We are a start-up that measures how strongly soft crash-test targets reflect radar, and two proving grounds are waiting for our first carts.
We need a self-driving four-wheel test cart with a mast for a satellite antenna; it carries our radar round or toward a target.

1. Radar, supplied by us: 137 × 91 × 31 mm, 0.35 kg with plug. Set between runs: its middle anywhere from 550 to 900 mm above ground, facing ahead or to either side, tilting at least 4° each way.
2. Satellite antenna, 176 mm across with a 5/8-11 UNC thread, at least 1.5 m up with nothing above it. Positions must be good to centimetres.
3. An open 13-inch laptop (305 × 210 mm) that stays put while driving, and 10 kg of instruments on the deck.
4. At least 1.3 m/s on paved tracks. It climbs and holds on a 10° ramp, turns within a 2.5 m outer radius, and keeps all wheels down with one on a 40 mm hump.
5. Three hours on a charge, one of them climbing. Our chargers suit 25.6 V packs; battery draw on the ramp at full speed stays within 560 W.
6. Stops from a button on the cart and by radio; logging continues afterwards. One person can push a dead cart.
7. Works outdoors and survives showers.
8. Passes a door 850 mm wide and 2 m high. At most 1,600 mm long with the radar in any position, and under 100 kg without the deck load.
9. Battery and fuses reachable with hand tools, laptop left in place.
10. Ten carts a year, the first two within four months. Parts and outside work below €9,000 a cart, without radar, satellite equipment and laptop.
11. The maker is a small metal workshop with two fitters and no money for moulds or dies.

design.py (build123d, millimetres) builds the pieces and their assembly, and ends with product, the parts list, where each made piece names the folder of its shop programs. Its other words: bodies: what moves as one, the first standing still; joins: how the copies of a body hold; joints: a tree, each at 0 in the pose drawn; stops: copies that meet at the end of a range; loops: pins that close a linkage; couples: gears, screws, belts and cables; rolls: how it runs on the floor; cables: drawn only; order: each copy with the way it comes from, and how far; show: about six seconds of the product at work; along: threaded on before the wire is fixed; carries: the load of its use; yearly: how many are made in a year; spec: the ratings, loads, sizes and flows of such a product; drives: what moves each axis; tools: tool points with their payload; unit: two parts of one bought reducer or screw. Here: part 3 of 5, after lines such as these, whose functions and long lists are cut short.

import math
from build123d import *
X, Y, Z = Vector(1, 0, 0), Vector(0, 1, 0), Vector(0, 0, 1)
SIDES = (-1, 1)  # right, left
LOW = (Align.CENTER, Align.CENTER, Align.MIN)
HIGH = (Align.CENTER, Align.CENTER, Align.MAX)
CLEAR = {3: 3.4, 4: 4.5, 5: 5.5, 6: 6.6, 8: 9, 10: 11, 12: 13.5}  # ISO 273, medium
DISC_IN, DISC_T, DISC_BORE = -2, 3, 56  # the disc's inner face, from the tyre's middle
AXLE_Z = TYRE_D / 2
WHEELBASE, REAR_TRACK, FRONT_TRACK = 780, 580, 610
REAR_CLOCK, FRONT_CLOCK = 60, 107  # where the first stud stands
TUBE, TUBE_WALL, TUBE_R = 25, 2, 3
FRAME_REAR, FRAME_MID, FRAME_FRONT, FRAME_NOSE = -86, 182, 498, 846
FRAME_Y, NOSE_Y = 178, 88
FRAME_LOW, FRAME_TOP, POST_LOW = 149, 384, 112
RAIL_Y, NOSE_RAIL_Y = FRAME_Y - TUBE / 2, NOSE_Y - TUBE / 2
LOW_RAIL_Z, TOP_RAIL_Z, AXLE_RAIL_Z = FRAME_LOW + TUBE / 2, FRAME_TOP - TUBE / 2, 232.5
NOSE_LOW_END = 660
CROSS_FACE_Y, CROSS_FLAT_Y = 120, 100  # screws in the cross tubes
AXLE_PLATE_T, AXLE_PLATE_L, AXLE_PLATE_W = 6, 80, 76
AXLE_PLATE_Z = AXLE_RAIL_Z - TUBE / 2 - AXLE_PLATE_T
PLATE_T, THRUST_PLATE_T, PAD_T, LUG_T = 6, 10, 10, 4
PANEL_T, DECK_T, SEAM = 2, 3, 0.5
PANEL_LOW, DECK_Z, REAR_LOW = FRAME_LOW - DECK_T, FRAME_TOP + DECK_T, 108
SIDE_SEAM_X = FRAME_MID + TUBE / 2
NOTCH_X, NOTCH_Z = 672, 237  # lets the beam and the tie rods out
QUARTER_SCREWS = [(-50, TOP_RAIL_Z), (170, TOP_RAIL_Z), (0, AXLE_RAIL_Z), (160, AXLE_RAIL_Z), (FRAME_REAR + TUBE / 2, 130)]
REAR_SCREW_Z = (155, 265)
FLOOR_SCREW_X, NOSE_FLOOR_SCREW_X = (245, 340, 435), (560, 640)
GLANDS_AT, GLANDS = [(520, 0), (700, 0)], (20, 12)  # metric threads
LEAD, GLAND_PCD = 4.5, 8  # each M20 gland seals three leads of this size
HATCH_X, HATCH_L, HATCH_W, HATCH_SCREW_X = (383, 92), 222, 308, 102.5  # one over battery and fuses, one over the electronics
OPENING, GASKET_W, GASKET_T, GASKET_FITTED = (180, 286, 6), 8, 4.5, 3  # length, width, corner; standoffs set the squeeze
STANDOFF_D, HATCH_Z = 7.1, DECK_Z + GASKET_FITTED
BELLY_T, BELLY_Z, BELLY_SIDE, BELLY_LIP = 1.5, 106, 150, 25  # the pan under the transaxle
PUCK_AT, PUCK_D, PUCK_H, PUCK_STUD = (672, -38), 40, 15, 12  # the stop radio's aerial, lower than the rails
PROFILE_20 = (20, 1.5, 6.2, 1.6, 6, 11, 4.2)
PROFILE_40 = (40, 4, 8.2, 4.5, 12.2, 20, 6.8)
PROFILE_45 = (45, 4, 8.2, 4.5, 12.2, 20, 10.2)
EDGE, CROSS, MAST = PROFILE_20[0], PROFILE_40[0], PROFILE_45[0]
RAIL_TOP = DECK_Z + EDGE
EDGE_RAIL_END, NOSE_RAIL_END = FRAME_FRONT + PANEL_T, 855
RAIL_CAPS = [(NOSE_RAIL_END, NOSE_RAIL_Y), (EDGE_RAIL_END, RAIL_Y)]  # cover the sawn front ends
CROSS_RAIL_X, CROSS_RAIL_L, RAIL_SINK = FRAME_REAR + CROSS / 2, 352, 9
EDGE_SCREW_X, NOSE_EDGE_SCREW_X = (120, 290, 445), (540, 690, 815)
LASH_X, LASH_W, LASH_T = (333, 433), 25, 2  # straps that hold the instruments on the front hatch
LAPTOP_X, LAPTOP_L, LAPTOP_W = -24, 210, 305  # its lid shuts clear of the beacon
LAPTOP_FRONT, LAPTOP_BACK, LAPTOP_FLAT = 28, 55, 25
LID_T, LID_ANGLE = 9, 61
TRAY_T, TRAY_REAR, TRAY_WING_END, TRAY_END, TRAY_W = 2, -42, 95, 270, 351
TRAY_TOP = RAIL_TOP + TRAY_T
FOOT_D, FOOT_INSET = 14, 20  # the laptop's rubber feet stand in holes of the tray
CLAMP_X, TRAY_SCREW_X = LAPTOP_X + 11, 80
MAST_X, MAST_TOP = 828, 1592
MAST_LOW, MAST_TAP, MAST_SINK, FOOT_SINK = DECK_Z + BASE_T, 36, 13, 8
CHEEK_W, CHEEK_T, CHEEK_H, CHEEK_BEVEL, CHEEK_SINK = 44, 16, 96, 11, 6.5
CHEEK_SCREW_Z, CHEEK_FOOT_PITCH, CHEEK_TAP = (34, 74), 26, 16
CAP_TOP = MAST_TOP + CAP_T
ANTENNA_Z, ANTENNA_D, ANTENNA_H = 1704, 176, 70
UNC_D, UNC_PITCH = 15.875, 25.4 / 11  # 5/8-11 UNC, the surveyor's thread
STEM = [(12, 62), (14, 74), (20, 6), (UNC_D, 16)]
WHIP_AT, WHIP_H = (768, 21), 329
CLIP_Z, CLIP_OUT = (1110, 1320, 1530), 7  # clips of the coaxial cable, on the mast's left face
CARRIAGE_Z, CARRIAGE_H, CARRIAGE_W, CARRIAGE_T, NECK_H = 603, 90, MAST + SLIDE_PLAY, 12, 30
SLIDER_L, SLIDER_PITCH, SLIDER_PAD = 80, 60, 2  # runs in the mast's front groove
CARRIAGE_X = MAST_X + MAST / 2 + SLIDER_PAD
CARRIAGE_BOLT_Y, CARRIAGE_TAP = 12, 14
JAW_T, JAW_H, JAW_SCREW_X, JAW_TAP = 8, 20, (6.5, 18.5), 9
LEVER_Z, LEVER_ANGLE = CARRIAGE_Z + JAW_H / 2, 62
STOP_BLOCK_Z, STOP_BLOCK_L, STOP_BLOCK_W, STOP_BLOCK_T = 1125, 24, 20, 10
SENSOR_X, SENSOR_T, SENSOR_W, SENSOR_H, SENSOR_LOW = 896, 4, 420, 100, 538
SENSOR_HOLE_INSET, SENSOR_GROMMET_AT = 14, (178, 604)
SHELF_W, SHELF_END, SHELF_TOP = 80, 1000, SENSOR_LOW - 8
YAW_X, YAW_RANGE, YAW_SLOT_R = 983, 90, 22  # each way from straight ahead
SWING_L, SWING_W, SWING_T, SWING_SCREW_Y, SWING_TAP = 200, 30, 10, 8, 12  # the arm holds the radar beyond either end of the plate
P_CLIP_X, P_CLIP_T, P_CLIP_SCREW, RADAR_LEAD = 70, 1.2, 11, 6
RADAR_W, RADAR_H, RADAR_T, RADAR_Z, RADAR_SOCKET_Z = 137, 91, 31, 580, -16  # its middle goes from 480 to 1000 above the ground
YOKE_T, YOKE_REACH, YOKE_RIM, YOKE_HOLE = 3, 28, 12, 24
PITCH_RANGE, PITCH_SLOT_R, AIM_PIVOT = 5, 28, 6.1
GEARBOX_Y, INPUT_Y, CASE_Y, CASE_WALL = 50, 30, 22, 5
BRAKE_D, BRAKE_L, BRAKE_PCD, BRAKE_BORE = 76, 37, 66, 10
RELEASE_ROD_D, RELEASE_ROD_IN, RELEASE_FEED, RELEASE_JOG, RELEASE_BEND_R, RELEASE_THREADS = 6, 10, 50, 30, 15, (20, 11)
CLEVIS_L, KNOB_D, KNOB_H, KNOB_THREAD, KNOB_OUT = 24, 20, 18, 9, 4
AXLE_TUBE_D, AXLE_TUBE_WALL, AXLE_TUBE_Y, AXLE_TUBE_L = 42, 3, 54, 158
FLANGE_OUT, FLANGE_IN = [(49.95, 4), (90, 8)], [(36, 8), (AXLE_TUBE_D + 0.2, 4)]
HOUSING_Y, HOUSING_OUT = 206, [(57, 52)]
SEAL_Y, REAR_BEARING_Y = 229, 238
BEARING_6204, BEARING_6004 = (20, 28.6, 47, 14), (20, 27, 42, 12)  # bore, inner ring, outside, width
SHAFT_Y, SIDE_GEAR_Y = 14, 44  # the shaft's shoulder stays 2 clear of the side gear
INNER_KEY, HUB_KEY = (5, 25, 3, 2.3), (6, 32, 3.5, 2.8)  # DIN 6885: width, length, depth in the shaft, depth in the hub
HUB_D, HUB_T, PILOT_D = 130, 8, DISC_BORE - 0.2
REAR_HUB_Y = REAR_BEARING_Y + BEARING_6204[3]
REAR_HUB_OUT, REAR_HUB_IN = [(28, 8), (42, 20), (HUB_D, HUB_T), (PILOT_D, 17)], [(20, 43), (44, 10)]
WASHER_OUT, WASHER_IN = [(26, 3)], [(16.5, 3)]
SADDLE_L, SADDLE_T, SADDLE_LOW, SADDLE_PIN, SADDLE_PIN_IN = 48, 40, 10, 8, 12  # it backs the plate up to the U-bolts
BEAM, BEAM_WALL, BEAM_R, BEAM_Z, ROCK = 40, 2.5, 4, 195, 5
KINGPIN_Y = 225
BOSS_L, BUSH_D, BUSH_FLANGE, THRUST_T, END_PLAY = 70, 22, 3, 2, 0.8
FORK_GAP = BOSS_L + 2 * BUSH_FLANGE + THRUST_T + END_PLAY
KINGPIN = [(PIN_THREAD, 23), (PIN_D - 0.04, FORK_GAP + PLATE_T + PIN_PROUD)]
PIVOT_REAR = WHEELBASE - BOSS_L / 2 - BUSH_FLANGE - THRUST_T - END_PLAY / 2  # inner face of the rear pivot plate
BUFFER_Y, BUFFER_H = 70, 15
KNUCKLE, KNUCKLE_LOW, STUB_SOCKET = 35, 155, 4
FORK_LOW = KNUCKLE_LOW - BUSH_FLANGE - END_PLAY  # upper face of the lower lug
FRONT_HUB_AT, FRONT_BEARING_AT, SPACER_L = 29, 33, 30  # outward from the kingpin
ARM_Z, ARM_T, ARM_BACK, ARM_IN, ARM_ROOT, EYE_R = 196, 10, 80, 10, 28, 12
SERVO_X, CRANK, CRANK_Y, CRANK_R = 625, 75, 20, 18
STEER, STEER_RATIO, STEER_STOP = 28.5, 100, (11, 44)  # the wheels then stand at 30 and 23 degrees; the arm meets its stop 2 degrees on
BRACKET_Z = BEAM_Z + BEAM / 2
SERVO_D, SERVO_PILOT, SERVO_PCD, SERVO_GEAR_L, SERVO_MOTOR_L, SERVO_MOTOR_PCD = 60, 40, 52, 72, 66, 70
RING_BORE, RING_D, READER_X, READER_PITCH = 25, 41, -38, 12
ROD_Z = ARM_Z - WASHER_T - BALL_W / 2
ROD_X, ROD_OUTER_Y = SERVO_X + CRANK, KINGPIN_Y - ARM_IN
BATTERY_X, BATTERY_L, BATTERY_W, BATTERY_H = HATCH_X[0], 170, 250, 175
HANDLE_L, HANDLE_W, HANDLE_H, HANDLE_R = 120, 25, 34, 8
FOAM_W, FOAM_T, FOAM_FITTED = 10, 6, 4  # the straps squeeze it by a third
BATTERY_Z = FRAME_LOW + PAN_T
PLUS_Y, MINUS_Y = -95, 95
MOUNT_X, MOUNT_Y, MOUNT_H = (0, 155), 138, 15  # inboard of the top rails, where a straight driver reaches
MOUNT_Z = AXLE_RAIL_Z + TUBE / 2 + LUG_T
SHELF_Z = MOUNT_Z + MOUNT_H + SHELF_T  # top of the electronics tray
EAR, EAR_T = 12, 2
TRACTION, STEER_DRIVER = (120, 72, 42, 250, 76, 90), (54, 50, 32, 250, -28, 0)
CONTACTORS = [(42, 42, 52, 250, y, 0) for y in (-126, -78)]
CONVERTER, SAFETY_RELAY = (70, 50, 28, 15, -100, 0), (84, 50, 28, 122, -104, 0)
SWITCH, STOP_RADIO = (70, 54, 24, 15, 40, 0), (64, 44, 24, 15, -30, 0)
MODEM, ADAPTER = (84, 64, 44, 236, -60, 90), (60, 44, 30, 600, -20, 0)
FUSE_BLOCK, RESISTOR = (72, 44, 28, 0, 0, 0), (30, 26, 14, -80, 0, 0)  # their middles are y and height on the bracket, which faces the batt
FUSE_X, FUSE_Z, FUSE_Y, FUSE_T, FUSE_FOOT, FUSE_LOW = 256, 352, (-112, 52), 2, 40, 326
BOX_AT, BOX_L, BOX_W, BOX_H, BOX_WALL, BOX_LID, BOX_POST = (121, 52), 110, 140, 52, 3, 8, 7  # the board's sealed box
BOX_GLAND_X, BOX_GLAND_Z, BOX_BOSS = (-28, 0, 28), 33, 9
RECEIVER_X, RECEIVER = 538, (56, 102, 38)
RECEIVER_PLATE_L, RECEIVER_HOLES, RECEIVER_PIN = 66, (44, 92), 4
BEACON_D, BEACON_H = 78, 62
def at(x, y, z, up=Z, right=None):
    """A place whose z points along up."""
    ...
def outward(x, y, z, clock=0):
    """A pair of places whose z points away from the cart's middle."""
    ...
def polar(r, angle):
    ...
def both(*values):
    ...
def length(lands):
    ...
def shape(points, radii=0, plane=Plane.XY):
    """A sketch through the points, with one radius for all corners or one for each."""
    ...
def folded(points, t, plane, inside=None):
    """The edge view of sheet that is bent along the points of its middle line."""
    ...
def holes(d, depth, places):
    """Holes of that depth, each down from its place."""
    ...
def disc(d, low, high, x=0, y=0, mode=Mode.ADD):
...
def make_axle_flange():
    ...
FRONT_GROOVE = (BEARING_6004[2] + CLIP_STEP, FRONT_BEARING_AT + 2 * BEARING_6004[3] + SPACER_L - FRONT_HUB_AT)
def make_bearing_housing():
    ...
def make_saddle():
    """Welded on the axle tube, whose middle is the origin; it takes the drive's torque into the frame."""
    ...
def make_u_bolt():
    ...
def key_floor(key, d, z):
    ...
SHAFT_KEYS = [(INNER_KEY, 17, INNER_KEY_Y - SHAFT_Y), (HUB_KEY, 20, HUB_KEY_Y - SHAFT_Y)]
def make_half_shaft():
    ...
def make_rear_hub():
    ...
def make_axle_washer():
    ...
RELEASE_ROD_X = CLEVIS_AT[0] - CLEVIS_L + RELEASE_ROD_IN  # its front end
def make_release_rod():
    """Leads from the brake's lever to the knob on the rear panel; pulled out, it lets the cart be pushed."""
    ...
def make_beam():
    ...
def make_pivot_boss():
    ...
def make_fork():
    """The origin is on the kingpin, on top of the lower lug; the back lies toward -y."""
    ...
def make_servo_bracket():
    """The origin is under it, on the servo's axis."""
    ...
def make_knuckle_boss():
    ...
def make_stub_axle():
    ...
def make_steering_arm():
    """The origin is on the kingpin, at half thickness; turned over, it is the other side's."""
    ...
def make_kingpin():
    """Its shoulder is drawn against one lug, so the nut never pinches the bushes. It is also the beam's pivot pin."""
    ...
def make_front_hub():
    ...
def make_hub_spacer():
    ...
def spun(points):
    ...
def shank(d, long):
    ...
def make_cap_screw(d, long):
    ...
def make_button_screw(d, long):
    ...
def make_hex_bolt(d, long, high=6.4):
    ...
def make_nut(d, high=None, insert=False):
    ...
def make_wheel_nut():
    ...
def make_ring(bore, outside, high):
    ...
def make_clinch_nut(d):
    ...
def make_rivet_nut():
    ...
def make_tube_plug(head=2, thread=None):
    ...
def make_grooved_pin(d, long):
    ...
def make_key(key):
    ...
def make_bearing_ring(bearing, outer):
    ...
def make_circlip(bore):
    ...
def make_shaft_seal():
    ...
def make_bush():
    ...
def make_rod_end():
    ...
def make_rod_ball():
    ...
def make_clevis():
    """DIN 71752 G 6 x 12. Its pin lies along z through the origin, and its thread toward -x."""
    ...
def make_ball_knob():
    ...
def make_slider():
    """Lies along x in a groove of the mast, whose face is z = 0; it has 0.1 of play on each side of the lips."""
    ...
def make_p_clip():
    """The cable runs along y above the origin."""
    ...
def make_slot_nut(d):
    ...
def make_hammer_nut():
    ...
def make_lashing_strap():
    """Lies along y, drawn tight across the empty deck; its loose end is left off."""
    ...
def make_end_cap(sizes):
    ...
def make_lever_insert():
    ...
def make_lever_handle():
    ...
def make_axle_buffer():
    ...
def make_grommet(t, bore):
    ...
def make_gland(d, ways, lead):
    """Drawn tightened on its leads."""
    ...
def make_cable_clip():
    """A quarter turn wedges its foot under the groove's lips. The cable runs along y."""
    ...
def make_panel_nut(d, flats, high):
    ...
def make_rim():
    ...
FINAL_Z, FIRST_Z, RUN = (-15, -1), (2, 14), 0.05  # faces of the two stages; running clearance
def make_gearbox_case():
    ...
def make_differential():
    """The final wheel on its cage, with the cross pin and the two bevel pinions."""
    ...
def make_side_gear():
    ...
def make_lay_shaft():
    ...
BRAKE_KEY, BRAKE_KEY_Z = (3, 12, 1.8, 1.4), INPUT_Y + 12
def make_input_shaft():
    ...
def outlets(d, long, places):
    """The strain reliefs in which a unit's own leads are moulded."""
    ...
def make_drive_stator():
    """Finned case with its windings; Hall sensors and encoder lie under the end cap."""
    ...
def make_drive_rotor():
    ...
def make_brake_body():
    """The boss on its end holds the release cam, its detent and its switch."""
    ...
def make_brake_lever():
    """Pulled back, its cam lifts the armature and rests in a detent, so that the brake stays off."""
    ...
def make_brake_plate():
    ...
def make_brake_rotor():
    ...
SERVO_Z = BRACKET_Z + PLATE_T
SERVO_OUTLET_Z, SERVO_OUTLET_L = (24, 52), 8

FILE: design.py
def make_steering_sun():
    with BuildPart() as sun:
        disc(10, 24.1, 52)
        disc(22 - RUN, 52, SERVO_GEAR_L - 4)
        disc(8, 54, SERVO_GEAR_L, mode=Mode.SUBTRACT)
    return sun.part


def make_steering_stator():
    with BuildPart() as motor:
        with BuildSketch():
            RectangleRounded(SERVO_D, SERVO_D, 4)
        extrude(amount=6)
        with BuildSketch(Plane.XY.offset(6)) as body:
            Rectangle(SERVO_D, SERVO_D)
            chamfer(body.vertices(), 16.5)
        extrude(amount=SERVO_MOTOR_L - 6)
        outlets(12, SERVO_OUTLET_L, [at(-SERVO_D / 2, 0, z, -X) for z in SERVO_OUTLET_Z])
        disc(49.95, -3, 0)
        for d, low, high in ((8.05, -3, SERVO_MOTOR_L - 4), (29, 10, 50)):
            disc(d, low, high, mode=Mode.SUBTRACT)
        holes(CLEAR[4], 6, [(x, y, 6) for x, y in SERVO_MOTOR_AT])
    return motor.part


def make_steering_rotor():
    with BuildPart() as rotor:
        disc(8, -17, SERVO_MOTOR_L - 6)
        disc(28, 10.1, 49.9)
    return rotor.part


READER_T = 8


def make_angle_reader():
    """Hangs under the bracket; the origin is on the ring's axis."""
    near = -RING_D / 2 - 0.2
    with BuildPart() as reader:
        block(24, 20, -READER_T, 0, near - 12)
        outlets(7, 4, [at(near - 9, 10, -READER_T / 2, Y)])
        holes(CLEAR[3], READER_T, [(READER_X, y, 0) for y in both(READER_PITCH / 2)])
    return reader.part


# ---- Electrical units

def eared_box(unit, sockets=(), fins=0, strip=0):
    """A cased unit on a plate with two ears. sockets: x, y, length, width and height of the terminals on its lid; strip: length of those on its -y side."""
    l, w, h = unit[:3]
    with BuildPart() as case:
        with BuildSketch():
            RectangleRounded(l, w, 4)
        extrude(amount=h)
        chamfer(case.edges().group_by(Axis.Z)[-1], 1.5)
        with BuildSketch():
            RectangleRounded(l + 2 * EAR, min(w - 10, 30), 4)
        extrude(amount=EAR_T)
        holes(CLEAR[4], EAR_T, [(x, 0, EAR_T) for x in both((l + EAR) / 2)])
        for x, y, long, wide, high in sockets:
            block(long, wide, h, h + high, x, y)
        if strip:
            block(strip, TERMINAL, h / 2 - 5, h / 2 + 5, 0, -(w + TERMINAL) / 2)
        for k in range(fins):
            block(2, w - 8, h - 6, h, (k - (fins - 1) / 2) * 6, mode=Mode.SUBTRACT)
    return case.part


TERMINAL = 8  # height of the terminals on a lid


def make_traction_driver():
    return eared_box(TRACTION, [(x, 0, 18, 62, TERMINAL) for x in both(46)], fins=10)


def make_steering_driver():
    return eared_box(STEER_DRIVER, [(0, y, 44, 12, TERMINAL) for y in both(14)])


def make_converter():
    return eared_box(CONVERTER, [(x, 0, 10, 36, TERMINAL) for x in both(26)], fins=6)


def make_fuse_block():
    return eared_box(FUSE_BLOCK, [(x, 0, 5, 19, 5) for x in range(-25, 26, 10)], strip=64)


def make_precharge_resistor():
    return eared_box(RESISTOR, strip=22)


def make_safety_relay():
    return eared_box(SAFETY_RELAY, [(x, 0, 10, 40, TERMINAL) for x in both(32)])


def box_plan(inside=False):
    """The outline of the board's box, or the room between its walls and corner posts."""
    with BuildSketch() as plan:
        if inside:
            Rectangle(BOX_L - 2 * BOX_WALL, BOX_W - 2 * BOX_WALL)
            with Locations(*BOX_POSTS):
                RectangleRounded(2 * BOX_POST - 3, 2 * BOX_POST - 3, 1.5, mode=Mode.SUBTRACT)
        else:
            RectangleRounded(BOX_L, BOX_W, BOX_POST)
    return plan.sketch


def make_board_box():
    with BuildPart() as box:
        extrude(box_plan(), amount=BOX_H)
        extrude(box_plan(inside=True).moved(Pos(0, 0, BOX_WALL)), amount=BOX_H, mode=Mode.SUBTRACT)
        for x, y in BOARD_HOLES:
            disc(7, BOX_WALL, BOX_BOSS, x, y)
        holes(3, BOX_BOSS - 1.5, [(x, y, BOX_BOSS) for x, y in BOARD_HOLES])
        holes(4, 10, [at(x, y, z, way) for x, y in BOX_POSTS for z, way in ((0, -Z), (BOX_H, Z))])
        holes(GLANDS[0] + 0.2, BOX_WALL, [at(x, -BOX_W / 2, BOX_GLAND_Z, -Y) for x in BOX_GLAND_X])
    return box.part


def make_box_lid():
    with BuildPart() as lid:
        extrude(box_plan(), amount=BOX_LID)
        chamfer(lid.edges().group_by(Axis.Z)[-1], 1)
        extrude(box_plan(inside=True), amount=BOX_LID - BOX_WALL, mode=Mode.SUBTRACT)  # the gasket in its rim is left off
        holes(CLEAR[4], BOX_LID, [(x, y, BOX_LID) for x, y in BOX_POSTS])
    return lid.part


def make_network_switch():
    return eared_box(SWITCH, [(x, 0, 16, 15, 3) for x in (-20, 0, 20)])


def make_stop_radio():
    return eared_box(STOP_RADIO, [(22, 0, 10, 24, TERMINAL), (-20, 0, 8, 8, TERMINAL)])


def make_puck():
    with BuildPart() as aerial:
        disc(PUCK_D, 0, PUCK_H)
        fillet(aerial.edges().group_by(Axis.Z)[-1], 6)
        disc(PUCK_STUD, -10, 0)
    return aerial.part


def make_radio_modem():
    return eared_box(MODEM, [(x, 0, 12, 12, TERMINAL) for x in both(30)], fins=7)


def make_can_adapter():
    return eared_box(ADAPTER, [(x, 0, 12, 16, TERMINAL) for x in (-19, 0, 19)])


def make_contactor():
    l, w, h = CONTACTORS[0][:3]
    with BuildPart() as contactor:
        disc(l, 0, h)
        fillet(contactor.edges().group_by(Axis.Z)[-1], 3)
        with BuildSketch():
            RectangleRounded(l + 2 * EAR, 24, 5)
        extrude(amount=EAR_T)
        holes(CLEAR[4], EAR_T, [(x, 0, EAR_T) for x in both((l + EAR) / 2)])
        for x in both(11):
            disc(12, h, h + TERMINAL, x)
        for y in both(14):
            block(12, 6, h, h + TERMINAL, 0, y)  # coil and mirror contact
    return contactor.part


def make_battery():
    with BuildPart() as pack:
        block(BATTERY_L, BATTERY_W, 0, BATTERY_H)
        fillet(pack.edges(), 5)
        for y in (PLUS_Y, MINUS_Y):
            disc(20, BATTERY_H, BATTERY_H + TERMINAL, 0, y)
        holes(8, 14, [(0, y, BATTERY_H + TERMINAL) for y in (PLUS_Y, MINUS_Y)])
        y, top = HANDLE_L / 2, BATTERY_H + HANDLE_H
        extrude(folded([(-y, BATTERY_H), (-y, top), (y, top), (y, BATTERY_H)], 6, Plane.YZ, HANDLE_R), amount=HANDLE_W / 2, both=True)  # carrying handle
    return pack.part


def make_battery_pad():
    with BuildPart() as pad:
        block(FOAM_W, BATTERY_W - 20, 0, FOAM_FITTED)  # drawn as the strap squeezes it
    return pad.part


def make_cable_lug():
    with BuildPart() as lug:
        disc(12.5, 0, 2)
        block(12, 10, 0, 2, -6)
        with Locations(at(-11.7, 0, 3.4, -X)):
            Cylinder(3.4, 9, align=LOW)
        holes(8.4, 2, [(0, 0, 2)])
    return lug.part


def make_main_fuse():
    with BuildPart() as fuse:
        block(22, 20, 0, 4)
        for y in both(8):
            block(26, 14, 4, 16, -22, y)  # for the drives, and for the charger
        block(40, 20, 0, 4, -15)
        holes(CLEAR[8], 4, [(0, 0, 4)])
    return fuse.part


def make_receiver():
    l, w, h = RECEIVER
    with BuildPart() as case:
        block(l, w, 0, 4)
        block(l, w - 20, 4, h)
        fillet(case.edges().filter_by(Axis.Z), 2)
        for x in both(14):
            for y in both(22):
                disc(12, h, h + TERMINAL, x, y)
        holes(CLEAR[4], 4, [(x, y, 4) for x, y in RECEIVER_AT])
        holes(RECEIVER_PIN + 0.1, 4, [(x, y, 4) for x, y in RECEIVER_PINS])
    return case.part


# Fittings of the rear panel stand on its outer face at z = 0.

def make_stop_button():
    with BuildPart() as body:
        disc(29.5, 2, 13)
        disc(22, -13, 2)
        disc(18.3, 6, 13, mode=Mode.SUBTRACT)
    return body.part


def make_stop_head():
    with BuildPart() as head:
        disc(34, 30, 48)
        fillet(head.edges().group_by(Axis.Z)[-1], 9)
        disc(18, 11, 30)
    return head.part


def make_stop_guard():
    with BuildPart() as guard:
        revolve(shape([(11.2, 0), (31, 0), (30, 18), (22, 32), (19.5, 32), (27, 17), (28, 2), (11.2, 2)], [0, 0, 14, 0, 0, 12, 0, 0], Plane.XZ), Axis.Z)
    return guard.part


def make_stop_contacts():
    with BuildPart() as contacts:
        block(29.5, 29.5, -19, -13)
        for x in both(5):
            block(9.7, 38, -47, -19, x)
    return contacts.part


def make_gauge():
    with BuildPart() as gauge:
        disc(72, 0, 6)
        fillet(gauge.edges().group_by(Axis.Z)[-1], 3)
        disc(52, -30, 0)
        disc(58, 3, 6, mode=Mode.SUBTRACT)
    return gauge.part


def make_gauge_face():
    with BuildPart() as face:
        disc(58, 0, 1.5)
    return face.part


def make_socket(d):
    """A round socket with its flange outside; its live contacts lie sunk in the insulator."""
    with BuildPart() as socket:
        disc(d + 8, 0, 3)
        disc(d, -12, 12)
        disc(d - 3, 3, 12, mode=Mode.SUBTRACT)
        disc(d - 5, 3, 11)
        holes(2.2, 8, [(*polar(d / 5, a), 11) for a in range(0, 360, 90)])
    return socket.part


def make_link_socket():
    with BuildPart() as socket:
        disc(30, 0, 3)
        disc(22, -16, 8)
        disc(16, 0, 8, mode=Mode.SUBTRACT)
    return socket.part


def make_link_plug():
    with BuildPart() as plug:
        disc(16, 0, 8)
        disc(26, 8, 32)
        fillet(plug.edges().group_by(Axis.Z)[-1], 4)
        with Locations(at(0, 0, 20, Y)):
            Cone(11, 8.5, 32, align=LOW)
    return plug.part


def make_isolator():
    with BuildPart() as switch:
        disc(36, 0, 5)
        disc(22, -12, 0)
        disc(8.1, -6, 5, mode=Mode.SUBTRACT)
    return switch.part


def make_isolator_knob():
    with BuildPart() as knob:
        block(9, 34, 5.1, 18)
        fillet(knob.edges().group_by(Axis.Z)[-1], 2)
        disc(8, -5.9, 5.1)
    return knob.part


def make_isolator_contacts():
    with BuildPart() as contacts:
        block(40, 40, -44, -12)
        fillet(contacts.edges().filter_by(Axis.Z), 4)
    return contacts.part


BEACON_BASE = 8


def make_beacon_base():
    with BuildPart() as base:
        disc(BEACON_D, 0, BEACON_BASE)
        disc(8, -10.5, 0)
        outlets(7, 5, [at(2 - BEACON_D / 2, 0, BEACON_BASE / 2, -X)])
        disc(30, BEACON_BASE, BEACON_H - 18)  # lamp
    return base.part


def make_beacon_lens():
    r, low = BEACON_D / 2, BEACON_BASE
    with BuildPart() as lens:
        revolve(shape([(r, low), (r - 2, BEACON_H), (0, BEACON_H), (0, BEACON_H - 2), (r - 4, BEACON_H - 2), (r - 2, low)], [0, 8, 0, 0, 6, 0], Plane.XZ), Axis.Z)
        with Locations((0, 0, low + 4)):
            with PolarLocations(r - 1.5, 16):
                Box(2.6, 3, BEACON_H - low - 14, align=LOW)  # ribs
    return lens.part


ANTENNA_RIM, TNC_AT, TNC_D, TNC_PITCH = 41, (-20, 38), 11.11, 25.4 / 28  # TNC: 7/16-28 UNEF


def make_antenna_base():
    r = ANTENNA_D / 2
    with BuildPart() as base:
        revolve(shape([(0, 0), (30, 0), (46, 19), (r - 6, 29), (r, ANTENNA_RIM), (0, ANTENNA_RIM)], [0, 10, 12, 10, 0, 0], Plane.XZ), Axis.Z)
        disc(120, ANTENNA_RIM, ANTENNA_RIM + 6)  # the stacked patches
        disc(80, ANTENNA_RIM + 6, ANTENNA_RIM + 12)
        disc(14, 4, 24, *TNC_AT)
        disc(TNC_D, -3, 4, *TNC_AT)
        disc(UNC_D, 0, 19, mode=Mode.SUBTRACT)
    return base.part


def make_radome():
    r, top = ANTENNA_D / 2, ANTENNA_H
    with BuildPart() as dome:
        with BuildSketch(Plane.XZ):
            with BuildLine():
                ThreePointArc((r, ANTENNA_RIM), (r - 3, ANTENNA_RIM + 6), (r - 10, ANTENNA_RIM + 11))
                RadiusArc((r - 10, ANTENNA_RIM + 11), (0, top), -180)
                Line((0, top), (0, top - 2.5))
                RadiusArc((0, top - 2.5), (r - 11, ANTENNA_RIM + 8.5), 178)
                Polyline((r - 11, ANTENNA_RIM + 8.5), (r - 3, ANTENNA_RIM), (r, ANTENNA_RIM))
            make_face()
        revolve(axis=Axis.Z)
    return dome.part


def make_antenna_plug():
    with BuildPart() as plug:
        disc(17, -16, 0)
        fillet(plug.edges().group_by(Axis.Z)[0], 4)
        disc(TNC_D, -8, 0, mode=Mode.SUBTRACT)
    return plug.part


def make_whip():
    with BuildPart() as whip:
        revolve(shape([(0, WHIP_H), (4.5, WHIP_H), (4.5, WHIP_H - 36), (3, WHIP_H - 46), (3, 214), (4.5, 212), (4.5, 198), (3.5, 196), (3.5, 100), (5.5, 92), (5.5, 24), (11, 18), (11, 0), *shank(8, 14)],
                      [0, 3] + [0] * 15, Plane.XZ), Axis.Z)
    return whip.part


RADOME_T, RADAR_SOCKET_L, RADAR_PLUG_L, RADAR_PLUG_IN = 8, 11, 42, 8


def make_radar_back():
    """Looks along x from its middle; it hangs on the threads in its sides."""
    with BuildPart() as back:
        block(RADAR_T - RADOME_T, RADAR_W, -RADAR_H / 2, RADAR_H / 2, -RADOME_T / 2)
        fillet(back.edges().filter_by(Axis.X), 7)
        for y in range(-48, 49, 12):
            block(4, 5, 10 - RADAR_H / 2, RADAR_H / 2 - 10, 2 - RADAR_T / 2, y, Mode.SUBTRACT)  # cooling ribs
        with Locations(at(4 - RADAR_T / 2, 0, RADAR_SOCKET_Z, -X)):
            Cylinder(10, 4, align=LOW)
            Cylinder(6, 4 + RADAR_SOCKET_L, align=LOW)  # socket, M12 A-coded
        for side in SIDES:
            holes(6, 12, [at(0, side * RADAR_W / 2, 0, side * Y)])
            holes(5, 12, [at(0, side * RADAR_W / 2, -PITCH_SLOT_R, side * Y)])
    return back.part


def make_radar_plug():
    with BuildPart() as plug:
        revolve(spun([(0, RADAR_PLUG_IN), (6, RADAR_PLUG_IN), (6, 0), (7.5, 0), (7.5, 13), (6.5, 13), (6.5, 30), (4.5, RADAR_PLUG_L), (0, RADAR_PLUG_L)]), Axis.Z)
    return plug.part


def make_radar_face():
    with BuildPart() as face:
        block(RADOME_T, RADAR_W - 1, 0.5 - RADAR_H / 2, RADAR_H / 2 - 0.5, (RADAR_T - RADOME_T) / 2)
        fillet(face.edges().filter_by(Axis.X), 6.5)
        fillet(face.edges().group_by(Axis.X)[-1], 3)
    return face.part


# The laptop's origin is on the tray, above the rear axle.

KEY_SLOPE = math.degrees(math.atan2(LAPTOP_BACK - LAPTOP_FRONT, LAPTOP_L - LAPTOP_FLAT))
KEYS_AT, KEYS_L, KEYS_W, KEY_WELL = 116, 116, 280, 2.8
KEYBOARD = Plane((LAPTOP_X + LAPTOP_FLAT, 0, LAPTOP_FRONT), x_dir=X).rotated((0, -KEY_SLOPE, 0))
LID = Plane((HINGE_X, 0, HINGE_Z), x_dir=X).rotated((0, -LID_ANGLE, 0))


def make_laptop_base():
    with BuildPart() as base:
        extrude(shape([(LAPTOP_X, 0), (HINGE_X, 0), (HINGE_X, HINGE_Z), (LAPTOP_X + LAPTOP_FLAT, LAPTOP_FRONT), (LAPTOP_X, LAPTOP_FRONT)], [4, 4, 0, 0, 2], Plane.XZ), amount=LAPTOP_W / 2, both=True)
        with Locations(KEYBOARD):
            with Locations((28, 0, 0)):
                Box(48, 96, 1.6, mode=Mode.SUBTRACT)  # touch pad
            with Locations((KEYS_AT, 0, 0)):
                Box(KEYS_L, KEYS_W, KEY_WELL, align=HIGH, mode=Mode.SUBTRACT)
        for x, y in LAPTOP_FEET:
            disc(FOOT_D, -TRAY_T, 0, x, y)
    return base.part


def make_laptop_keys():
    with BuildPart() as keys:
        with Locations(KEYBOARD):
            with Locations((KEYS_AT, 0, -KEY_WELL)):
                Box(KEYS_L, KEYS_W, 0.6, align=LOW)
                with GridLocations(19, 19.8, 6, 14):
                    Box(15.5, 16.3, 2.6, align=LOW)
    return keys.part


def make_laptop_lid():
    with BuildPart() as lid:
        with BuildSketch(LID):
            with Locations((LAPTOP_L / 2, 0)):
                RectangleRounded(LAPTOP_L, LAPTOP_W, 8)
        extrude(amount=-LID_T)
        with Locations(LID):
            with Locations((LAPTOP_L / 2 + 4, 0, 0)):
                Box(LAPTOP_L - 28, LAPTOP_W - 18, 2, mode=Mode.SUBTRACT)
    return lid.part


def make_laptop_screen():
    with BuildPart() as screen:
        with Locations(LID):
            with Locations((LAPTOP_L / 2 + 4, 0, -1)):
                Box(LAPTOP_L - 28, LAPTOP_W - 18, 0.8, align=LOW)
    return screen.part


# ---- Where the pieces stand. Of a pair, the right one comes first.
# Screws with no locking nut get threadlocker where they turn or shake: on axles, hubs, steering, mast and radar.

def each(piece, places):
    return [place * piece for place in places]


def on(bases, *places):
    return [base * place for base in bases for place in places]


def level(spots, z, up=Z):
    return [at(x, y, z, up) for x, y in spots]


def upright(x, y, z):
    return [at(x, side * y, z, -X, Z) for side in SIDES]


def lengthwise(x, y, z):
    return [Pos(x, side * y, z) for side in SIDES]


def facing(x, y, z):
    """A pair of upright places whose y points away from the cart's middle."""
    return [at(x, side * y, z, Z, side * X) for side in SIDES]


def standing(unit, z):
    return Pos(unit[3], unit[4], z) * Rot(0, 0, unit[5])


def on_rear_panel(spot, depth=0):
    return at(FRAME_REAR - PANEL_T + depth, *spot, -X, -Y)


def rear_axle(y):
    return outward(0, y, AXLE_Z, REAR_CLOCK)


def front_axle(out):
    return outward(WHEELBASE, KINGPIN_Y + out, AXLE_Z, FRONT_CLOCK)


REAR_POST_X, FRONT_POST_X = FRAME_REAR + TUBE / 2, FRAME_FRONT - TUBE / 2
CROSS_TUBES = [(SIDE_SEAM_X, LOW_RAIL_Z), (FRONT_POST_X, LOW_RAIL_Z), (REAR_POST_X, TOP_RAIL_Z), (SIDE_SEAM_X, TOP_RAIL_Z), (FRONT_POST_X, TOP_RAIL_Z)]
GEARBOX = at(0, 0, AXLE_Z, -Y)
INPUT = GEARBOX * Pos(*INPUT_AT)
DRIVE_MOTOR, BRAKE = INPUT * at(0, 0, -INPUT_Y, -Z), INPUT * Pos(0, 0, INPUT_Y)
SERVO = Pos(SERVO_X, 0, SERVO_Z)
SERVO_MOTOR = SERVO * Pos(0, 0, SERVO_GEAR_L)
WHEELS = rear_axle(REAR_TRACK / 2) + front_axle(FRONT_TRACK / 2 - KINGPIN_Y)
REAR_WASHER_Y, FRONT_CLIP_AT = REAR_HUB_Y + REAR_HUB_IN[0][1], FRONT_HUB_AT + FRONT_GROOVE[1]
AXLE_ENDS = rear_axle(REAR_WASHER_Y) + front_axle(FRONT_CLIP_AT)
FRONT_BEARINGS = on(front_axle(FRONT_BEARING_AT), Pos(), Pos(0, 0, BEARING_6004[3] + SPACER_L))
BOSSES = [at(WHEELBASE - BOSS_L / 2, 0, BEAM_Z, X), *facing(WHEELBASE, KINGPIN_Y, KNUCKLE_LOW)]
PINS = [at(PIVOT_REAR + FORK_GAP, 0, BEAM_Z, -X), *facing(WHEELBASE, KINGPIN_Y, FORK_LOW)]  # at their shoulders; the pivot's nut is ahead, away from the steering linkage
INNER_EYES, OUTER_EYES = [at(ROD_X, side * CRANK_Y, ROD_Z, -side * Y) for side in SIDES], outward(ROD_X, ROD_OUTER_Y, ROD_Z)
EYES_AT = [(ROD_X, y) for y in both(CRANK_Y, ROD_OUTER_Y)]
STEER_STOPS = [(SERVO_X + STEER_STOP[0], y) for y in both(STEER_STOP[1])]
U_BOLTS_AT = [(x, side * RAIL_Y + y) for side in SIDES for x, y in U_BOLT_AT]
CHEEKS = [Pos(MAST_X, 0, MAST_LOW) * Rot(0, 0, turn) * Pos(MAST / 2, 0, 0) for turn in range(0, 360, 90)]
LIP = PROFILE_45[3]
STOP_BLOCK = at(MAST_X + MAST / 2, 0, STOP_BLOCK_Z, X)
CARRIAGE, JAW = Pos(CARRIAGE_X, 0, CARRIAGE_Z), at(MAST_X, -CARRIAGE_W / 2, LEVER_Z, -Y)
LEVER = JAW * Pos(0, 0, JAW_T + 1.6) * Rot(0, 0, LEVER_ANGLE)

ANTENNA, BEACON = Pos(MAST_X, 0, ANTENNA_Z), Pos(CROSS_RAIL_X, 0, RAIL_TOP + CROSS)
LAPTOP = Pos(0, 0, TRAY_TOP)
SWING = Pos(YAW_X, 0, SHELF_TOP) * Rot(0, 0, YAW_RANGE)
YOKE, P_CLIP = SWING * Pos(SWING_L, 0, 0), SWING * Pos(P_CLIP_X, -P_CLIP_SCREW / 2, SWING_T) * Rot(0, 0, 90)
RADAR = YOKE * Pos(YOKE_REACH, 0, RADAR_Z - SHELF_TOP)
RADAR_PLUG = RADAR * at(RADAR_PLUG_IN - RADAR_SOCKET_L - RADAR_T / 2, 0, RADAR_SOCKET_Z, -X)
YOKE_Y = RADAR_W / 2 + YOKE_T
AIM_PIVOTS = [SWING * at(0, 0, -SENSOR_T, -Z), *on([RADAR], *outward(0, YOKE_Y, 0))]
AIM_CLAMPS = [SWING * at(-YAW_SLOT_R, 0, -SENSOR_T, -Z), *on([RADAR], *outward(0, YOKE_Y, -PITCH_SLOT_R))]
CLEVIS, KNOB = at(*CLEVIS_AT, -Y), on_rear_panel(KNOB_AT, -KNOB_OUT)
BOX, FUSES = Pos(*BOX_AT, SHELF_Z), at(FUSE_X, 0, FUSE_Z, X)
BOX_GLANDS, DECK_GLAND = on([BOX], *[at(x, -BOX_W / 2, BOX_GLAND_Z, -Y) for x in BOX_GLAND_X]), Pos(*GLANDS_AT[0], DECK_Z) * Rot(0, 0, 90)
UNIT_EARS = level(ears(MODEM), TRAY_TOP) + level(ears(ADAPTER), DECK_Z)
TUBE_AT = {TOP_RAIL_Z: "Top rail", AXLE_RAIL_Z: "Axle rail", LOW_RAIL_Z: "Bottom rail"}
RIVET_NUTS = [  # the tube that holds each, and its place
    *[(f"Cross tube-{k + 1}", at(x, y, FRAME_LOW, -Z)) for k, (x, z) in enumerate(CROSS_TUBES) if z == LOW_RAIL_Z for y in both(CROSS_FLAT_Y)],
    *[(f"Cross tube-{k + 1}", at(x + way * TUBE / 2, y, z, way * X)) for k, (x, z) in enumerate(CROSS_TUBES) if x != SIDE_SEAM_X for way in [1 if x == FRONT_POST_X else -1] for y in both(CROSS_FACE_Y)],
    *[(f"{tube}-{n}", place) for n, side in enumerate(SIDES, 1) for tube, place in [
        *[(TUBE_AT.get(z, "Rear post"), at(x, side * FRAME_Y, z, side * Y)) for x, z in QUARTER_SCREWS + SIDE_SCREWS],
        *[("Nose " + TUBE_AT[z].lower(), at(x, side * NOSE_Y, z, side * Y)) for x, z in NOSE_SCREWS + TOWER_SCREWS],
        *[("Rear post", at(FRAME_REAR, side * RAIL_Y, z, -X)) for z in REAR_SCREW_Z],
        *[("Top rail", Pos(x, side * RAIL_Y, FRAME_TOP)) for x in (CROSS_RAIL_X, *EDGE_SCREW_X)],
        *[("Nose top rail", Pos(x, side * NOSE_RAIL_Y, FRAME_TOP)) for x in NOSE_EDGE_SCREW_X],
        *[("Bottom rail", at(x, side * RAIL_Y, FRAME_LOW, -Z)) for x in FLOOR_SCREW_X],
        *[("Nose bottom rail", at(x, side * NOSE_RAIL_Y, FRAME_LOW, -Z)) for x in NOSE_FLOOR_SCREW_X]]],
]
TUBE_PLUGS = [(f"{tube}-{n}", at(x, side * y, z, way)) for tube, x, y, z, way in (
    ("Bottom rail", FRAME_MID, RAIL_Y, LOW_RAIL_Z, -X), ("Nose bottom rail", NOSE_LOW_END, NOSE_RAIL_Y, LOW_RAIL_Z, X)) for n, side in enumerate(SIDES, 1)]
POLE_Z = BATTERY_Z + BATTERY_H + TERMINAL

if __name__ == "__main__":
    panel_screw, unit_screw, unit_nut, m6_screw = make_button_screw(5, 12), make_button_screw(4, 8), make_clinch_nut(4), make_cap_screw(6, 20)
    gland, gland_nut, short_screw = make_gland(GLANDS[0], GLAND_WAYS, LEAD), make_panel_nut(GLANDS[0], 24, 3), make_button_screw(5, 8)
    rod_end, rod_ball, thin_nut = make_rod_end(), make_rod_ball(), make_nut(10, 5)
    m5_washer, m8_washer, m5_screw, inner_key = make_ring(5.3, 10, 1), make_ring(8.4, 16, 1.6), make_cap_screw(5, 12), make_key(INNER_KEY)
    assembly = Compound(children=[
        *each(make_cross_tube(), [at(x, -CROSS_L / 2, z, Z, Y) for x, z in CROSS_TUBES]),  # Cross tube
        *each(make_top_rail(), lengthwise(FRAME_REAR, RAIL_Y, TOP_RAIL_Z)),  # Top rail
        *each(make_bottom_rail(), lengthwise(FRAME_MID, RAIL_Y, LOW_RAIL_Z)),  # Bottom rail
        *each(make_axle_rail(), lengthwise(FRAME_REAR + TUBE, RAIL_Y, AXLE_RAIL_Z)),  # Axle rail
        *each(make_post(), upright(SIDE_SEAM_X, RAIL_Y, FRAME_LOW + TUBE) + upright(NOSE_LOW_END - TUBE / 2, NOSE_RAIL_Y, FRAME_LOW + TUBE)),  # Post
        *each(make_front_post(), upright(FRONT_POST_X, RAIL_Y, FRAME_LOW)),  # Front post
        *each(make_rear_post(), upright(REAR_POST_X, RAIL_Y, POST_LOW)),  # Rear post
        *each(make_nose_top_rail(), lengthwise(FRAME_FRONT, NOSE_RAIL_Y, TOP_RAIL_Z)),  # Nose top rail
        *each(make_nose_bottom_rail(), lengthwise(FRAME_FRONT, NOSE_RAIL_Y, LOW_RAIL_Z)),  # Nose bottom rail
        *each(make_axle_plate(), lengthwise(0, RAIL_Y, AXLE_PLATE_Z)),  # Axle plate
        *each(make_mount_lug(), [place for x in MOUNT_X for place in facing(x, MOUNT_Y, MOUNT_Z - LUG_T)]),  # Mount lug
        *each(make_nose_gusset(), lengthwise(NOSE_LOW_END, NOSE_RAIL_Y, NOTCH_Z)),  # Nose gusset
        Pos(PAD_REAR, 0, BEAM_Z) * make_rear_pivot_plate(),  # Rear pivot plate-1
        Pos(PIVOT_REAR + FORK_GAP, 0, BEAM_Z) * make_front_pivot_plate(),  # Front pivot plate-1
        Pos(PIVOT_REAR + FORK_GAP / 2, 0, NOTCH_Z) * make_buffer_plate(),  # Buffer plate-1
        Pos(PAD_REAR, 0, FRAME_TOP - PAD_T) * make_mast_pad(),  # Mast pad-1
        *each(make_axle_buffer(), level([(PIVOT_REAR + FORK_GAP / 2, y) for y in both(BUFFER_Y)], NOTCH_Z, -Z)),  # Axle buffer
        *each(make_rivet_nut(), [place for tube, place in RIVET_NUTS]),  # Rivet nut
        *each(make_tube_plug(), [place for tube, place in TUBE_PLUGS]),  # Tube plug
        *each(make_tube_plug(POST_LOW - BELLY_Z, 6), level(BELLY_POSTS, POST_LOW, -Z)),  # Tube insert

        Pos(FRAME_REAR - PANEL_T, 0, 0) * make_rear_panel(),  # Rear panel-1
        *each(make_quarter_panel(), [Pos(0, -FRAME_Y - PANEL_T, 0), Pos(0, FRAME_Y, 0)]),  # Quarter panel
        *each(make_side_panel(), [Pos(0, 0, PANEL_MID), at(0, 0, PANEL_MID, -Z)]),  # Side panel
        *each(make_nose_panel(), [Pos(0, -NOSE_Y - PANEL_T, 0), Pos(0, NOSE_Y, 0)]),  # Nose panel
        Pos() * make_tower_cover(),  # Tower cover-1
        Pos(0, 0, FRAME_TOP) * make_deck(),  # Deck-1
        *each(make_ring(5, STANDOFF_D, HATCH_Z - FRAME_TOP), level(HATCH_SCREWS, FRAME_TOP)),  # Standoff
        *each(make_hatch_gasket(), [Pos(x, 0, HATCH_Z - GASKET_T) for x in HATCH_X]),  # Hatch gasket
        *each(make_hatch(), [Pos(x, 0, HATCH_Z) for x in HATCH_X]),  # Hatch
        Pos(0, 0, PANEL_LOW) * make_floor(),  # Floor-1
        Pos() * make_belly_pan(),  # Belly pan-1
        *each(panel_screw, [on_rear_panel(spot) for spot in REAR_SCREWS]),  # Rear panel screw
        *each(panel_screw, [at(x, side * (FRAME_Y + PANEL_T), z, side * Y) for side in SIDES for x, z in QUARTER_SCREWS + SIDE_SCREWS]),  # Side screw
        *each(panel_screw, [at(FRAME_FRONT + PANEL_T, y, z, X) for y in both(CROSS_FACE_Y) for z in (LOW_RAIL_Z, TOP_RAIL_Z)]),  # Front screw
        *each(panel_screw, [at(x, side * (NOSE_Y + PANEL_T), z, side * Y) for side in SIDES for x, z in NOSE_SCREWS + TOWER_SCREWS]),  # Nose screw
        *each(short_screw, level(HATCH_SCREWS, HATCH_Z + DECK_T)),  # Hatch screw
        *each(panel_screw, level(FLOOR_SCREWS, PANEL_LOW, -Z)),  # Floor screw
        *each(make_button_screw(5, 16), level(BELLY_SCREWS, PANEL_LOW - BELLY_T, -Z)),  # Pan screw
        *each(make_button_screw(6, 12), level(BELLY_POSTS, BELLY_Z - BELLY_T, -Z)),  # Rear pan screw

        *each(make_edge_rail(), lengthwise(FRAME_REAR, RAIL_Y, DECK_Z + EDGE / 2)),  # Edge rail
        *each(make_nose_edge_rail(), lengthwise(EDGE_RAIL_END, NOSE_RAIL_Y, DECK_Z + EDGE / 2)),  # Nose edge rail
        at(CROSS_RAIL_X, -CROSS_RAIL_L / 2, RAIL_TOP + CROSS / 2, Z, Y) * make_cross_rail(),  # Cross rail-1
        *each(make_cap_screw(5, 30), level(EDGE_SCREWS, RAIL_TOP - PROFILE_20[4])),  # Rail screw
        *each(make_cap_screw(5, 60), lengthwise(CROSS_RAIL_X, RAIL_Y, RAIL_TOP + CROSS - PROFILE_40[4])),  # Cross rail screw
        *each(make_end_cap(PROFILE_40), outward(CROSS_RAIL_X, CROSS_RAIL_L / 2, RAIL_TOP + CROSS / 2)),  # Cross rail cap
        *each(make_end_cap(PROFILE_20), [at(x, y, DECK_Z + EDGE / 2, X) for x, side in RAIL_CAPS for y in both(side)]),  # Edge rail cap
        Pos(0, 0, RAIL_TOP) * make_laptop_tray(),  # Laptop tray-1
        *each(make_hammer_nut(), level([(x, y) for x in (TRAY_SCREW_X, CLAMP_X, *LASH_X) for y in both(RAIL_Y)], RAIL_TOP - PROFILE_20[3])),  # Hammer nut
        *each(m5_washer, lengthwise(TRAY_SCREW_X, RAIL_Y, TRAY_TOP)),  # Tray washer
        *each(short_screw, lengthwise(TRAY_SCREW_X, RAIL_Y, TRAY_TOP + 1)),  # Tray screw
        *each(make_laptop_clamp(), facing(CLAMP_X, RAIL_Y, TRAY_TOP)),  # Laptop clamp
        *each(m5_washer, lengthwise(CLAMP_X, RAIL_Y, TRAY_TOP + CLAMP_TOP)),  # Clamp washer
        *each(make_cap_screw(5, 40), lengthwise(CLAMP_X, RAIL_Y, TRAY_TOP + CLAMP_TOP + 1)),  # Clamp screw
        *each(make_lashing_strap(), [Pos(x, 0, RAIL_TOP) for x in LASH_X]),  # Lashing strap
        *each(m5_washer, level(LASH_AT, RAIL_TOP + LASH_T)),  # Lashing washer
        *each(short_screw, level(LASH_AT, RAIL_TOP + LASH_T + 1)),  # Lashing screw
        LAPTOP * make_laptop_base(),  # Laptop base-1
        LAPTOP * make_laptop_keys(),  # Laptop keys-1
        LAPTOP * make_laptop_lid(),  # Laptop lid-1
        LAPTOP * make_laptop_screen(),  # Laptop screen-1
        BEACON * make_beacon_base(),  # Beacon base-1
        BEACON * make_beacon_lens(),  # Beacon lens-1
        *each(make_slot_nut(8), [BEACON * at(0, 0, -LIP, Z, Y), at(MAST_X, LIP - MAST / 2, LEVER_Z, -Y, Z)]),  # Slot nut M8

        Pos(MAST_X, 0, DECK_Z) * make_mast_base(),  # Mast base-1
        Pos(MAST_X, 0, MAST_LOW) * make_mast(),  # Mast-1
        *each(make_foot_cheek(), CHEEKS),  # Foot cheek
        at(MAST_X, 0, DECK_Z + MAST_SINK, -Z) * make_cap_screw(12, 40),  # Mast screw-1
        *each(make_cap_screw(6, 25), level([(MAST_X + x, y) for x, y in CHEEK_FEET], DECK_Z + FOOT_SINK, -Z)),  # Foot screw
        *each(m6_screw, on(CHEEKS, *[at(CHEEK_T - CHEEK_SINK, 0, z, X) for z in CHEEK_SCREW_Z])),  # Cheek screw
        *each(make_slot_nut(6), on(CHEEKS, *[at(-LIP, 0, z, X, Z) for z in CHEEK_SCREW_Z]) + [STOP_BLOCK * at(0, 0, -LIP, Z, Y)]),  # Slot nut M6
        *each(m8_washer, level(BASE_BOLTS, MAST_LOW)),  # Base washer
        *each(make_cap_screw(8, 35), level(BASE_BOLTS, MAST_LOW + 1.6)),  # Base screw
        *each(make_cable_clip(), [at(MAST_X, MAST / 2, z, Y) for z in CLIP_Z]),  # Mast clip
        STOP_BLOCK * make_stop_block(),  # Stop block-1
        STOP_BLOCK * Pos(0, 0, STOP_BLOCK_T) * m6_screw,  # Stop block screw-1
        Pos(MAST_X, 0, MAST_TOP) * make_mast_cap(),  # Mast cap-1
        Pos(MAST_X, 0, ANTENNA_Z - length(STEM[:-1])) * make_antenna_stem(),  # Antenna stem-1
        Pos(MAST_X, 0, CAP_TOP) * make_ring(13, 24, 2.5),  # Stem washer-1
        Pos(MAST_X, 0, CAP_TOP + 2.5) * make_nut(12),  # Stem nut-1
        ANTENNA * make_antenna_base(),  # Antenna base-1
        ANTENNA * make_radome(),  # Antenna radome-1
        ANTENNA * Pos(*TNC_AT, 4) * make_antenna_plug(),  # Antenna plug-1
        Pos(*WHIP_AT, MAST_LOW) * make_whip(),  # Whip aerial-1

        CARRIAGE * make_carriage(),  # Carriage-1
        CARRIAGE * at(-SLIDER_PAD, 0, CARRIAGE_H / 2, X, Z) * make_slider(),  # Slider-1
        *each(m6_screw, on([CARRIAGE], *[at(CARRIAGE_T, 0, z, X) for z in SLIDER_SCREW_Z])),  # Slider screw
        JAW * make_carriage_jaw(),  # Carriage jaw-1
        *each(make_cap_screw(5, 16), on([JAW], *[Pos(CARRIAGE_X - MAST_X + x, 0, JAW_T) for x in JAW_SCREW_X])),  # Jaw screw
        LEVER * Pos(0, 0, -1.6) * m8_washer,  # Lever washer-1
        LEVER * make_lever_insert(),  # Lever screw-1
        LEVER * make_lever_handle(),  # Lever handle-1
        Pos(SENSOR_X, 0, SENSOR_LOW) * make_sensor_plate(),  # Sensor plate-1
        *each(make_button_screw(8, 16), [at(SENSOR_X + SENSOR_T, y, CARRIAGE_Z + NECK_H / 2, X) for y in both(CARRIAGE_BOLT_Y)]),  # Plate screw
        at(SENSOR_X + SENSOR_T, *SENSOR_GROMMET_AT, X) * make_grommet(SENSOR_T, 8),  # Plate grommet-1
        SWING * make_radar_arm(),  # Radar arm-1
        YOKE * make_radar_yoke(),  # Radar yoke-1
        *each(panel_screw, on([YOKE], *[at(YOKE_T, y, SWING_T / 2, X) for y in both(SWING_SCREW_Y)])),  # Yoke screw
        P_CLIP * make_p_clip(),  # Arm clip-1
        P_CLIP * Pos(P_CLIP_SCREW, 0, 2 * P_CLIP_T) * make_button_screw(4, 10),  # Arm clip screw-1
        *each(make_ring(6.4, 12, 1.6), AIM_PIVOTS),  # Pivot washer
        *each(make_button_screw(6, 16), on(AIM_PIVOTS, Pos(0, 0, 1.6))),  # Pivot screw
        *each(m5_washer, AIM_CLAMPS),  # Aim washer
        *each(m5_screw, on(AIM_CLAMPS, Pos(0, 0, 1))),  # Aim clamp screw
        RADAR * make_radar_back(),  # Radar-1
        RADAR * make_radar_face(),  # Radar radome-1
        RADAR_PLUG * make_radar_plug(),  # Radar plug-1

        GEARBOX * make_gearbox_case(),  # Gearbox case-1
        GEARBOX * make_differential(),  # Differential-1
        *each(make_side_gear(), rear_axle(0)),  # Side gear
        GEARBOX * Pos(*LAY_AT) * make_lay_shaft(),  # Lay shaft-1
        INPUT * make_input_shaft(),  # Input shaft-1
        DRIVE_MOTOR * make_drive_stator(),  # Drive stator-1
        DRIVE_MOTOR * make_drive_rotor(),  # Drive rotor-1
        *each(m6_screw, on([DRIVE_MOTOR], *level(MOTOR_AT, 8))),  # Motor screw
        INPUT * key_floor(BRAKE_KEY, BRAKE_BORE, BRAKE_KEY_Z) * make_key(BRAKE_KEY),  # Brake key-1
        BRAKE * make_brake_body(),  # Brake body-1
        BRAKE * make_brake_lever(),  # Brake lever-1
        BRAKE * make_brake_plate(),  # Brake armature-1
        BRAKE * make_brake_rotor(),  # Brake disc-1
        *each(make_cap_screw(4, 45), on([BRAKE], *level(BRAKE_AT, BRAKE_L))),  # Brake screw
        CLEVIS * make_clevis(),  # Release clevis-1
        CLEVIS * Pos(0, 0, 6) * m6_screw,  # Clevis screw-1
        CLEVIS * at(0, 0, -6, -Z) * make_nut(6, insert=True),  # Clevis nut-1
        CLEVIS * at(-CLEVIS_L, 0, 0, -X) * make_nut(6, 3),  # Release jam nut-1
        Pos(RELEASE_ROD_X, *CLEVIS_AT[1:]) * Rot(0, 0, 180) * make_release_rod(),  # Release rod-1
        on_rear_panel(KNOB_AT) * make_grommet(PANEL_T, RELEASE_ROD_D + 0.4),  # Release grommet-1
        KNOB * make_ball_knob(),  # Release knob-1
        *each(make_axle_flange(), outward(0, GEARBOX_Y - FLANGE_OUT[0][1], AXLE_Z)),  # Axle flange
        *each(m6_screw, on(outward(0, GEARBOX_Y, AXLE_Z), *level(FLANGE_AT, FLANGE_OUT[1][1]))),  # Flange screw
        *each(make_axle_tube(), outward(0, AXLE_TUBE_Y, AXLE_Z)),  # Axle tube
        *each(make_bearing_housing(), outward(0, HOUSING_Y, AXLE_Z)),  # Bearing housing
        *each(make_saddle(), [at(0, y, AXLE_Z, -Y) for y in both(RAIL_Y)]),  # Saddle
        *each(make_grooved_pin(SADDLE_PIN, 16), lengthwise(0, RAIL_Y, AXLE_PLATE_Z - SADDLE_PIN_IN)),  # Saddle pin
        *each(make_u_bolt(), [Pos(0, y, AXLE_Z) for x, y in U_BOLTS_AT[::2]]),  # U-bolt
        *each(make_nut(8, insert=True), level(U_BOLTS_AT, AXLE_PLATE_Z + AXLE_PLATE_T)),  # U-bolt nut
        *each(make_shaft_seal(), on(outward(0, SEAL_Y, AXLE_Z), at(0, 0, 7, -Z))),  # Shaft seal
        *each(make_bearing_ring(BEARING_6204, True), rear_axle(REAR_BEARING_Y)),  # Rear bearing outer
        *each(make_bearing_ring(BEARING_6204, False), rear_axle(REAR_BEARING_Y)),  # Rear bearing inner
        *each(make_circlip(BEARING_6204[2]), outward(0, REAR_HUB_Y, AXLE_Z)),  # Rear circlip
        *each(make_half_shaft(), rear_axle(SHAFT_Y)),  # Half shaft
        *each(inner_key, on(rear_axle(SHAFT_Y), key_floor(*SHAFT_KEYS[0]))),  # Shaft key
        *each(make_key(HUB_KEY), on(rear_axle(SHAFT_Y), key_floor(*SHAFT_KEYS[1]))),  # Hub key
        *each(make_rear_hub(), rear_axle(REAR_HUB_Y)),  # Rear hub

        at(WHEELBASE, 0, BEAM_Z, Z, Y) * make_beam(),  # Beam-1
        BOSSES[0] * make_pivot_boss(),  # Pivot boss-1
        *each(make_fork(), PINS[1:]),  # Fork
        Pos(SERVO_X, 0, BRACKET_Z) * make_servo_bracket(),  # Servo bracket-1
        *each(make_knuckle_boss(), BOSSES[1:]),  # Knuckle boss
        *each(make_stub_axle(), front_axle(KNUCKLE / 2 - STUB_SOCKET)),  # Stub axle
        *each(make_steering_arm(), [at(WHEELBASE, side * KINGPIN_Y, ARM_Z + ARM_T / 2, side * Z) for side in SIDES]),  # Steering arm
        *each(make_bush(), on(BOSSES, at(0, 0, 0, -Z), Pos(0, 0, BOSS_L))),  # Bush
        *each(make_ring(16.2, 30, THRUST_T), [BOSSES[0] * at(0, 0, -BUSH_FLANGE, -Z), *on(BOSSES[1:], Pos(0, 0, BOSS_L + BUSH_FLANGE))]),  # Thrust washer
        *each(make_kingpin(), on(PINS, Pos(0, 0, -KINGPIN[0][1]))),  # Kingpin
        *each(make_nut(12, insert=True), on(PINS, at(0, 0, -PLATE_T, -Z))),  # Kingpin nut
        *each(make_front_hub(), front_axle(FRONT_HUB_AT)),  # Front hub
        *each(make_bearing_ring(BEARING_6004, True), FRONT_BEARINGS),  # Front bearing outer
        *each(make_bearing_ring(BEARING_6004, False), FRONT_BEARINGS),  # Front bearing inner
        *each(make_hub_spacer(), front_axle(FRONT_BEARING_AT + BEARING_6004[3])),  # Hub spacer
        *each(make_circlip(BEARING_6004[2]), front_axle(FRONT_CLIP_AT)),  # Front circlip
        *each(make_axle_washer(), AXLE_ENDS),  # Axle washer
        *each(make_nut(16, insert=True), on(AXLE_ENDS, Pos(0, 0, length(WASHER_OUT)))),  # Axle nut
        *each(make_hex_bolt(10, 25), on(WHEELS, *level(STUD_AT, DISC_IN - HUB_T, -Z))),  # Wheel stud
        *each(make_wheel_nut(), on(WHEELS, *level(STUD_AT, DISC_IN + DISC_T))),  # Wheel nut
        *each(make_rim(), WHEELS),  # Rim
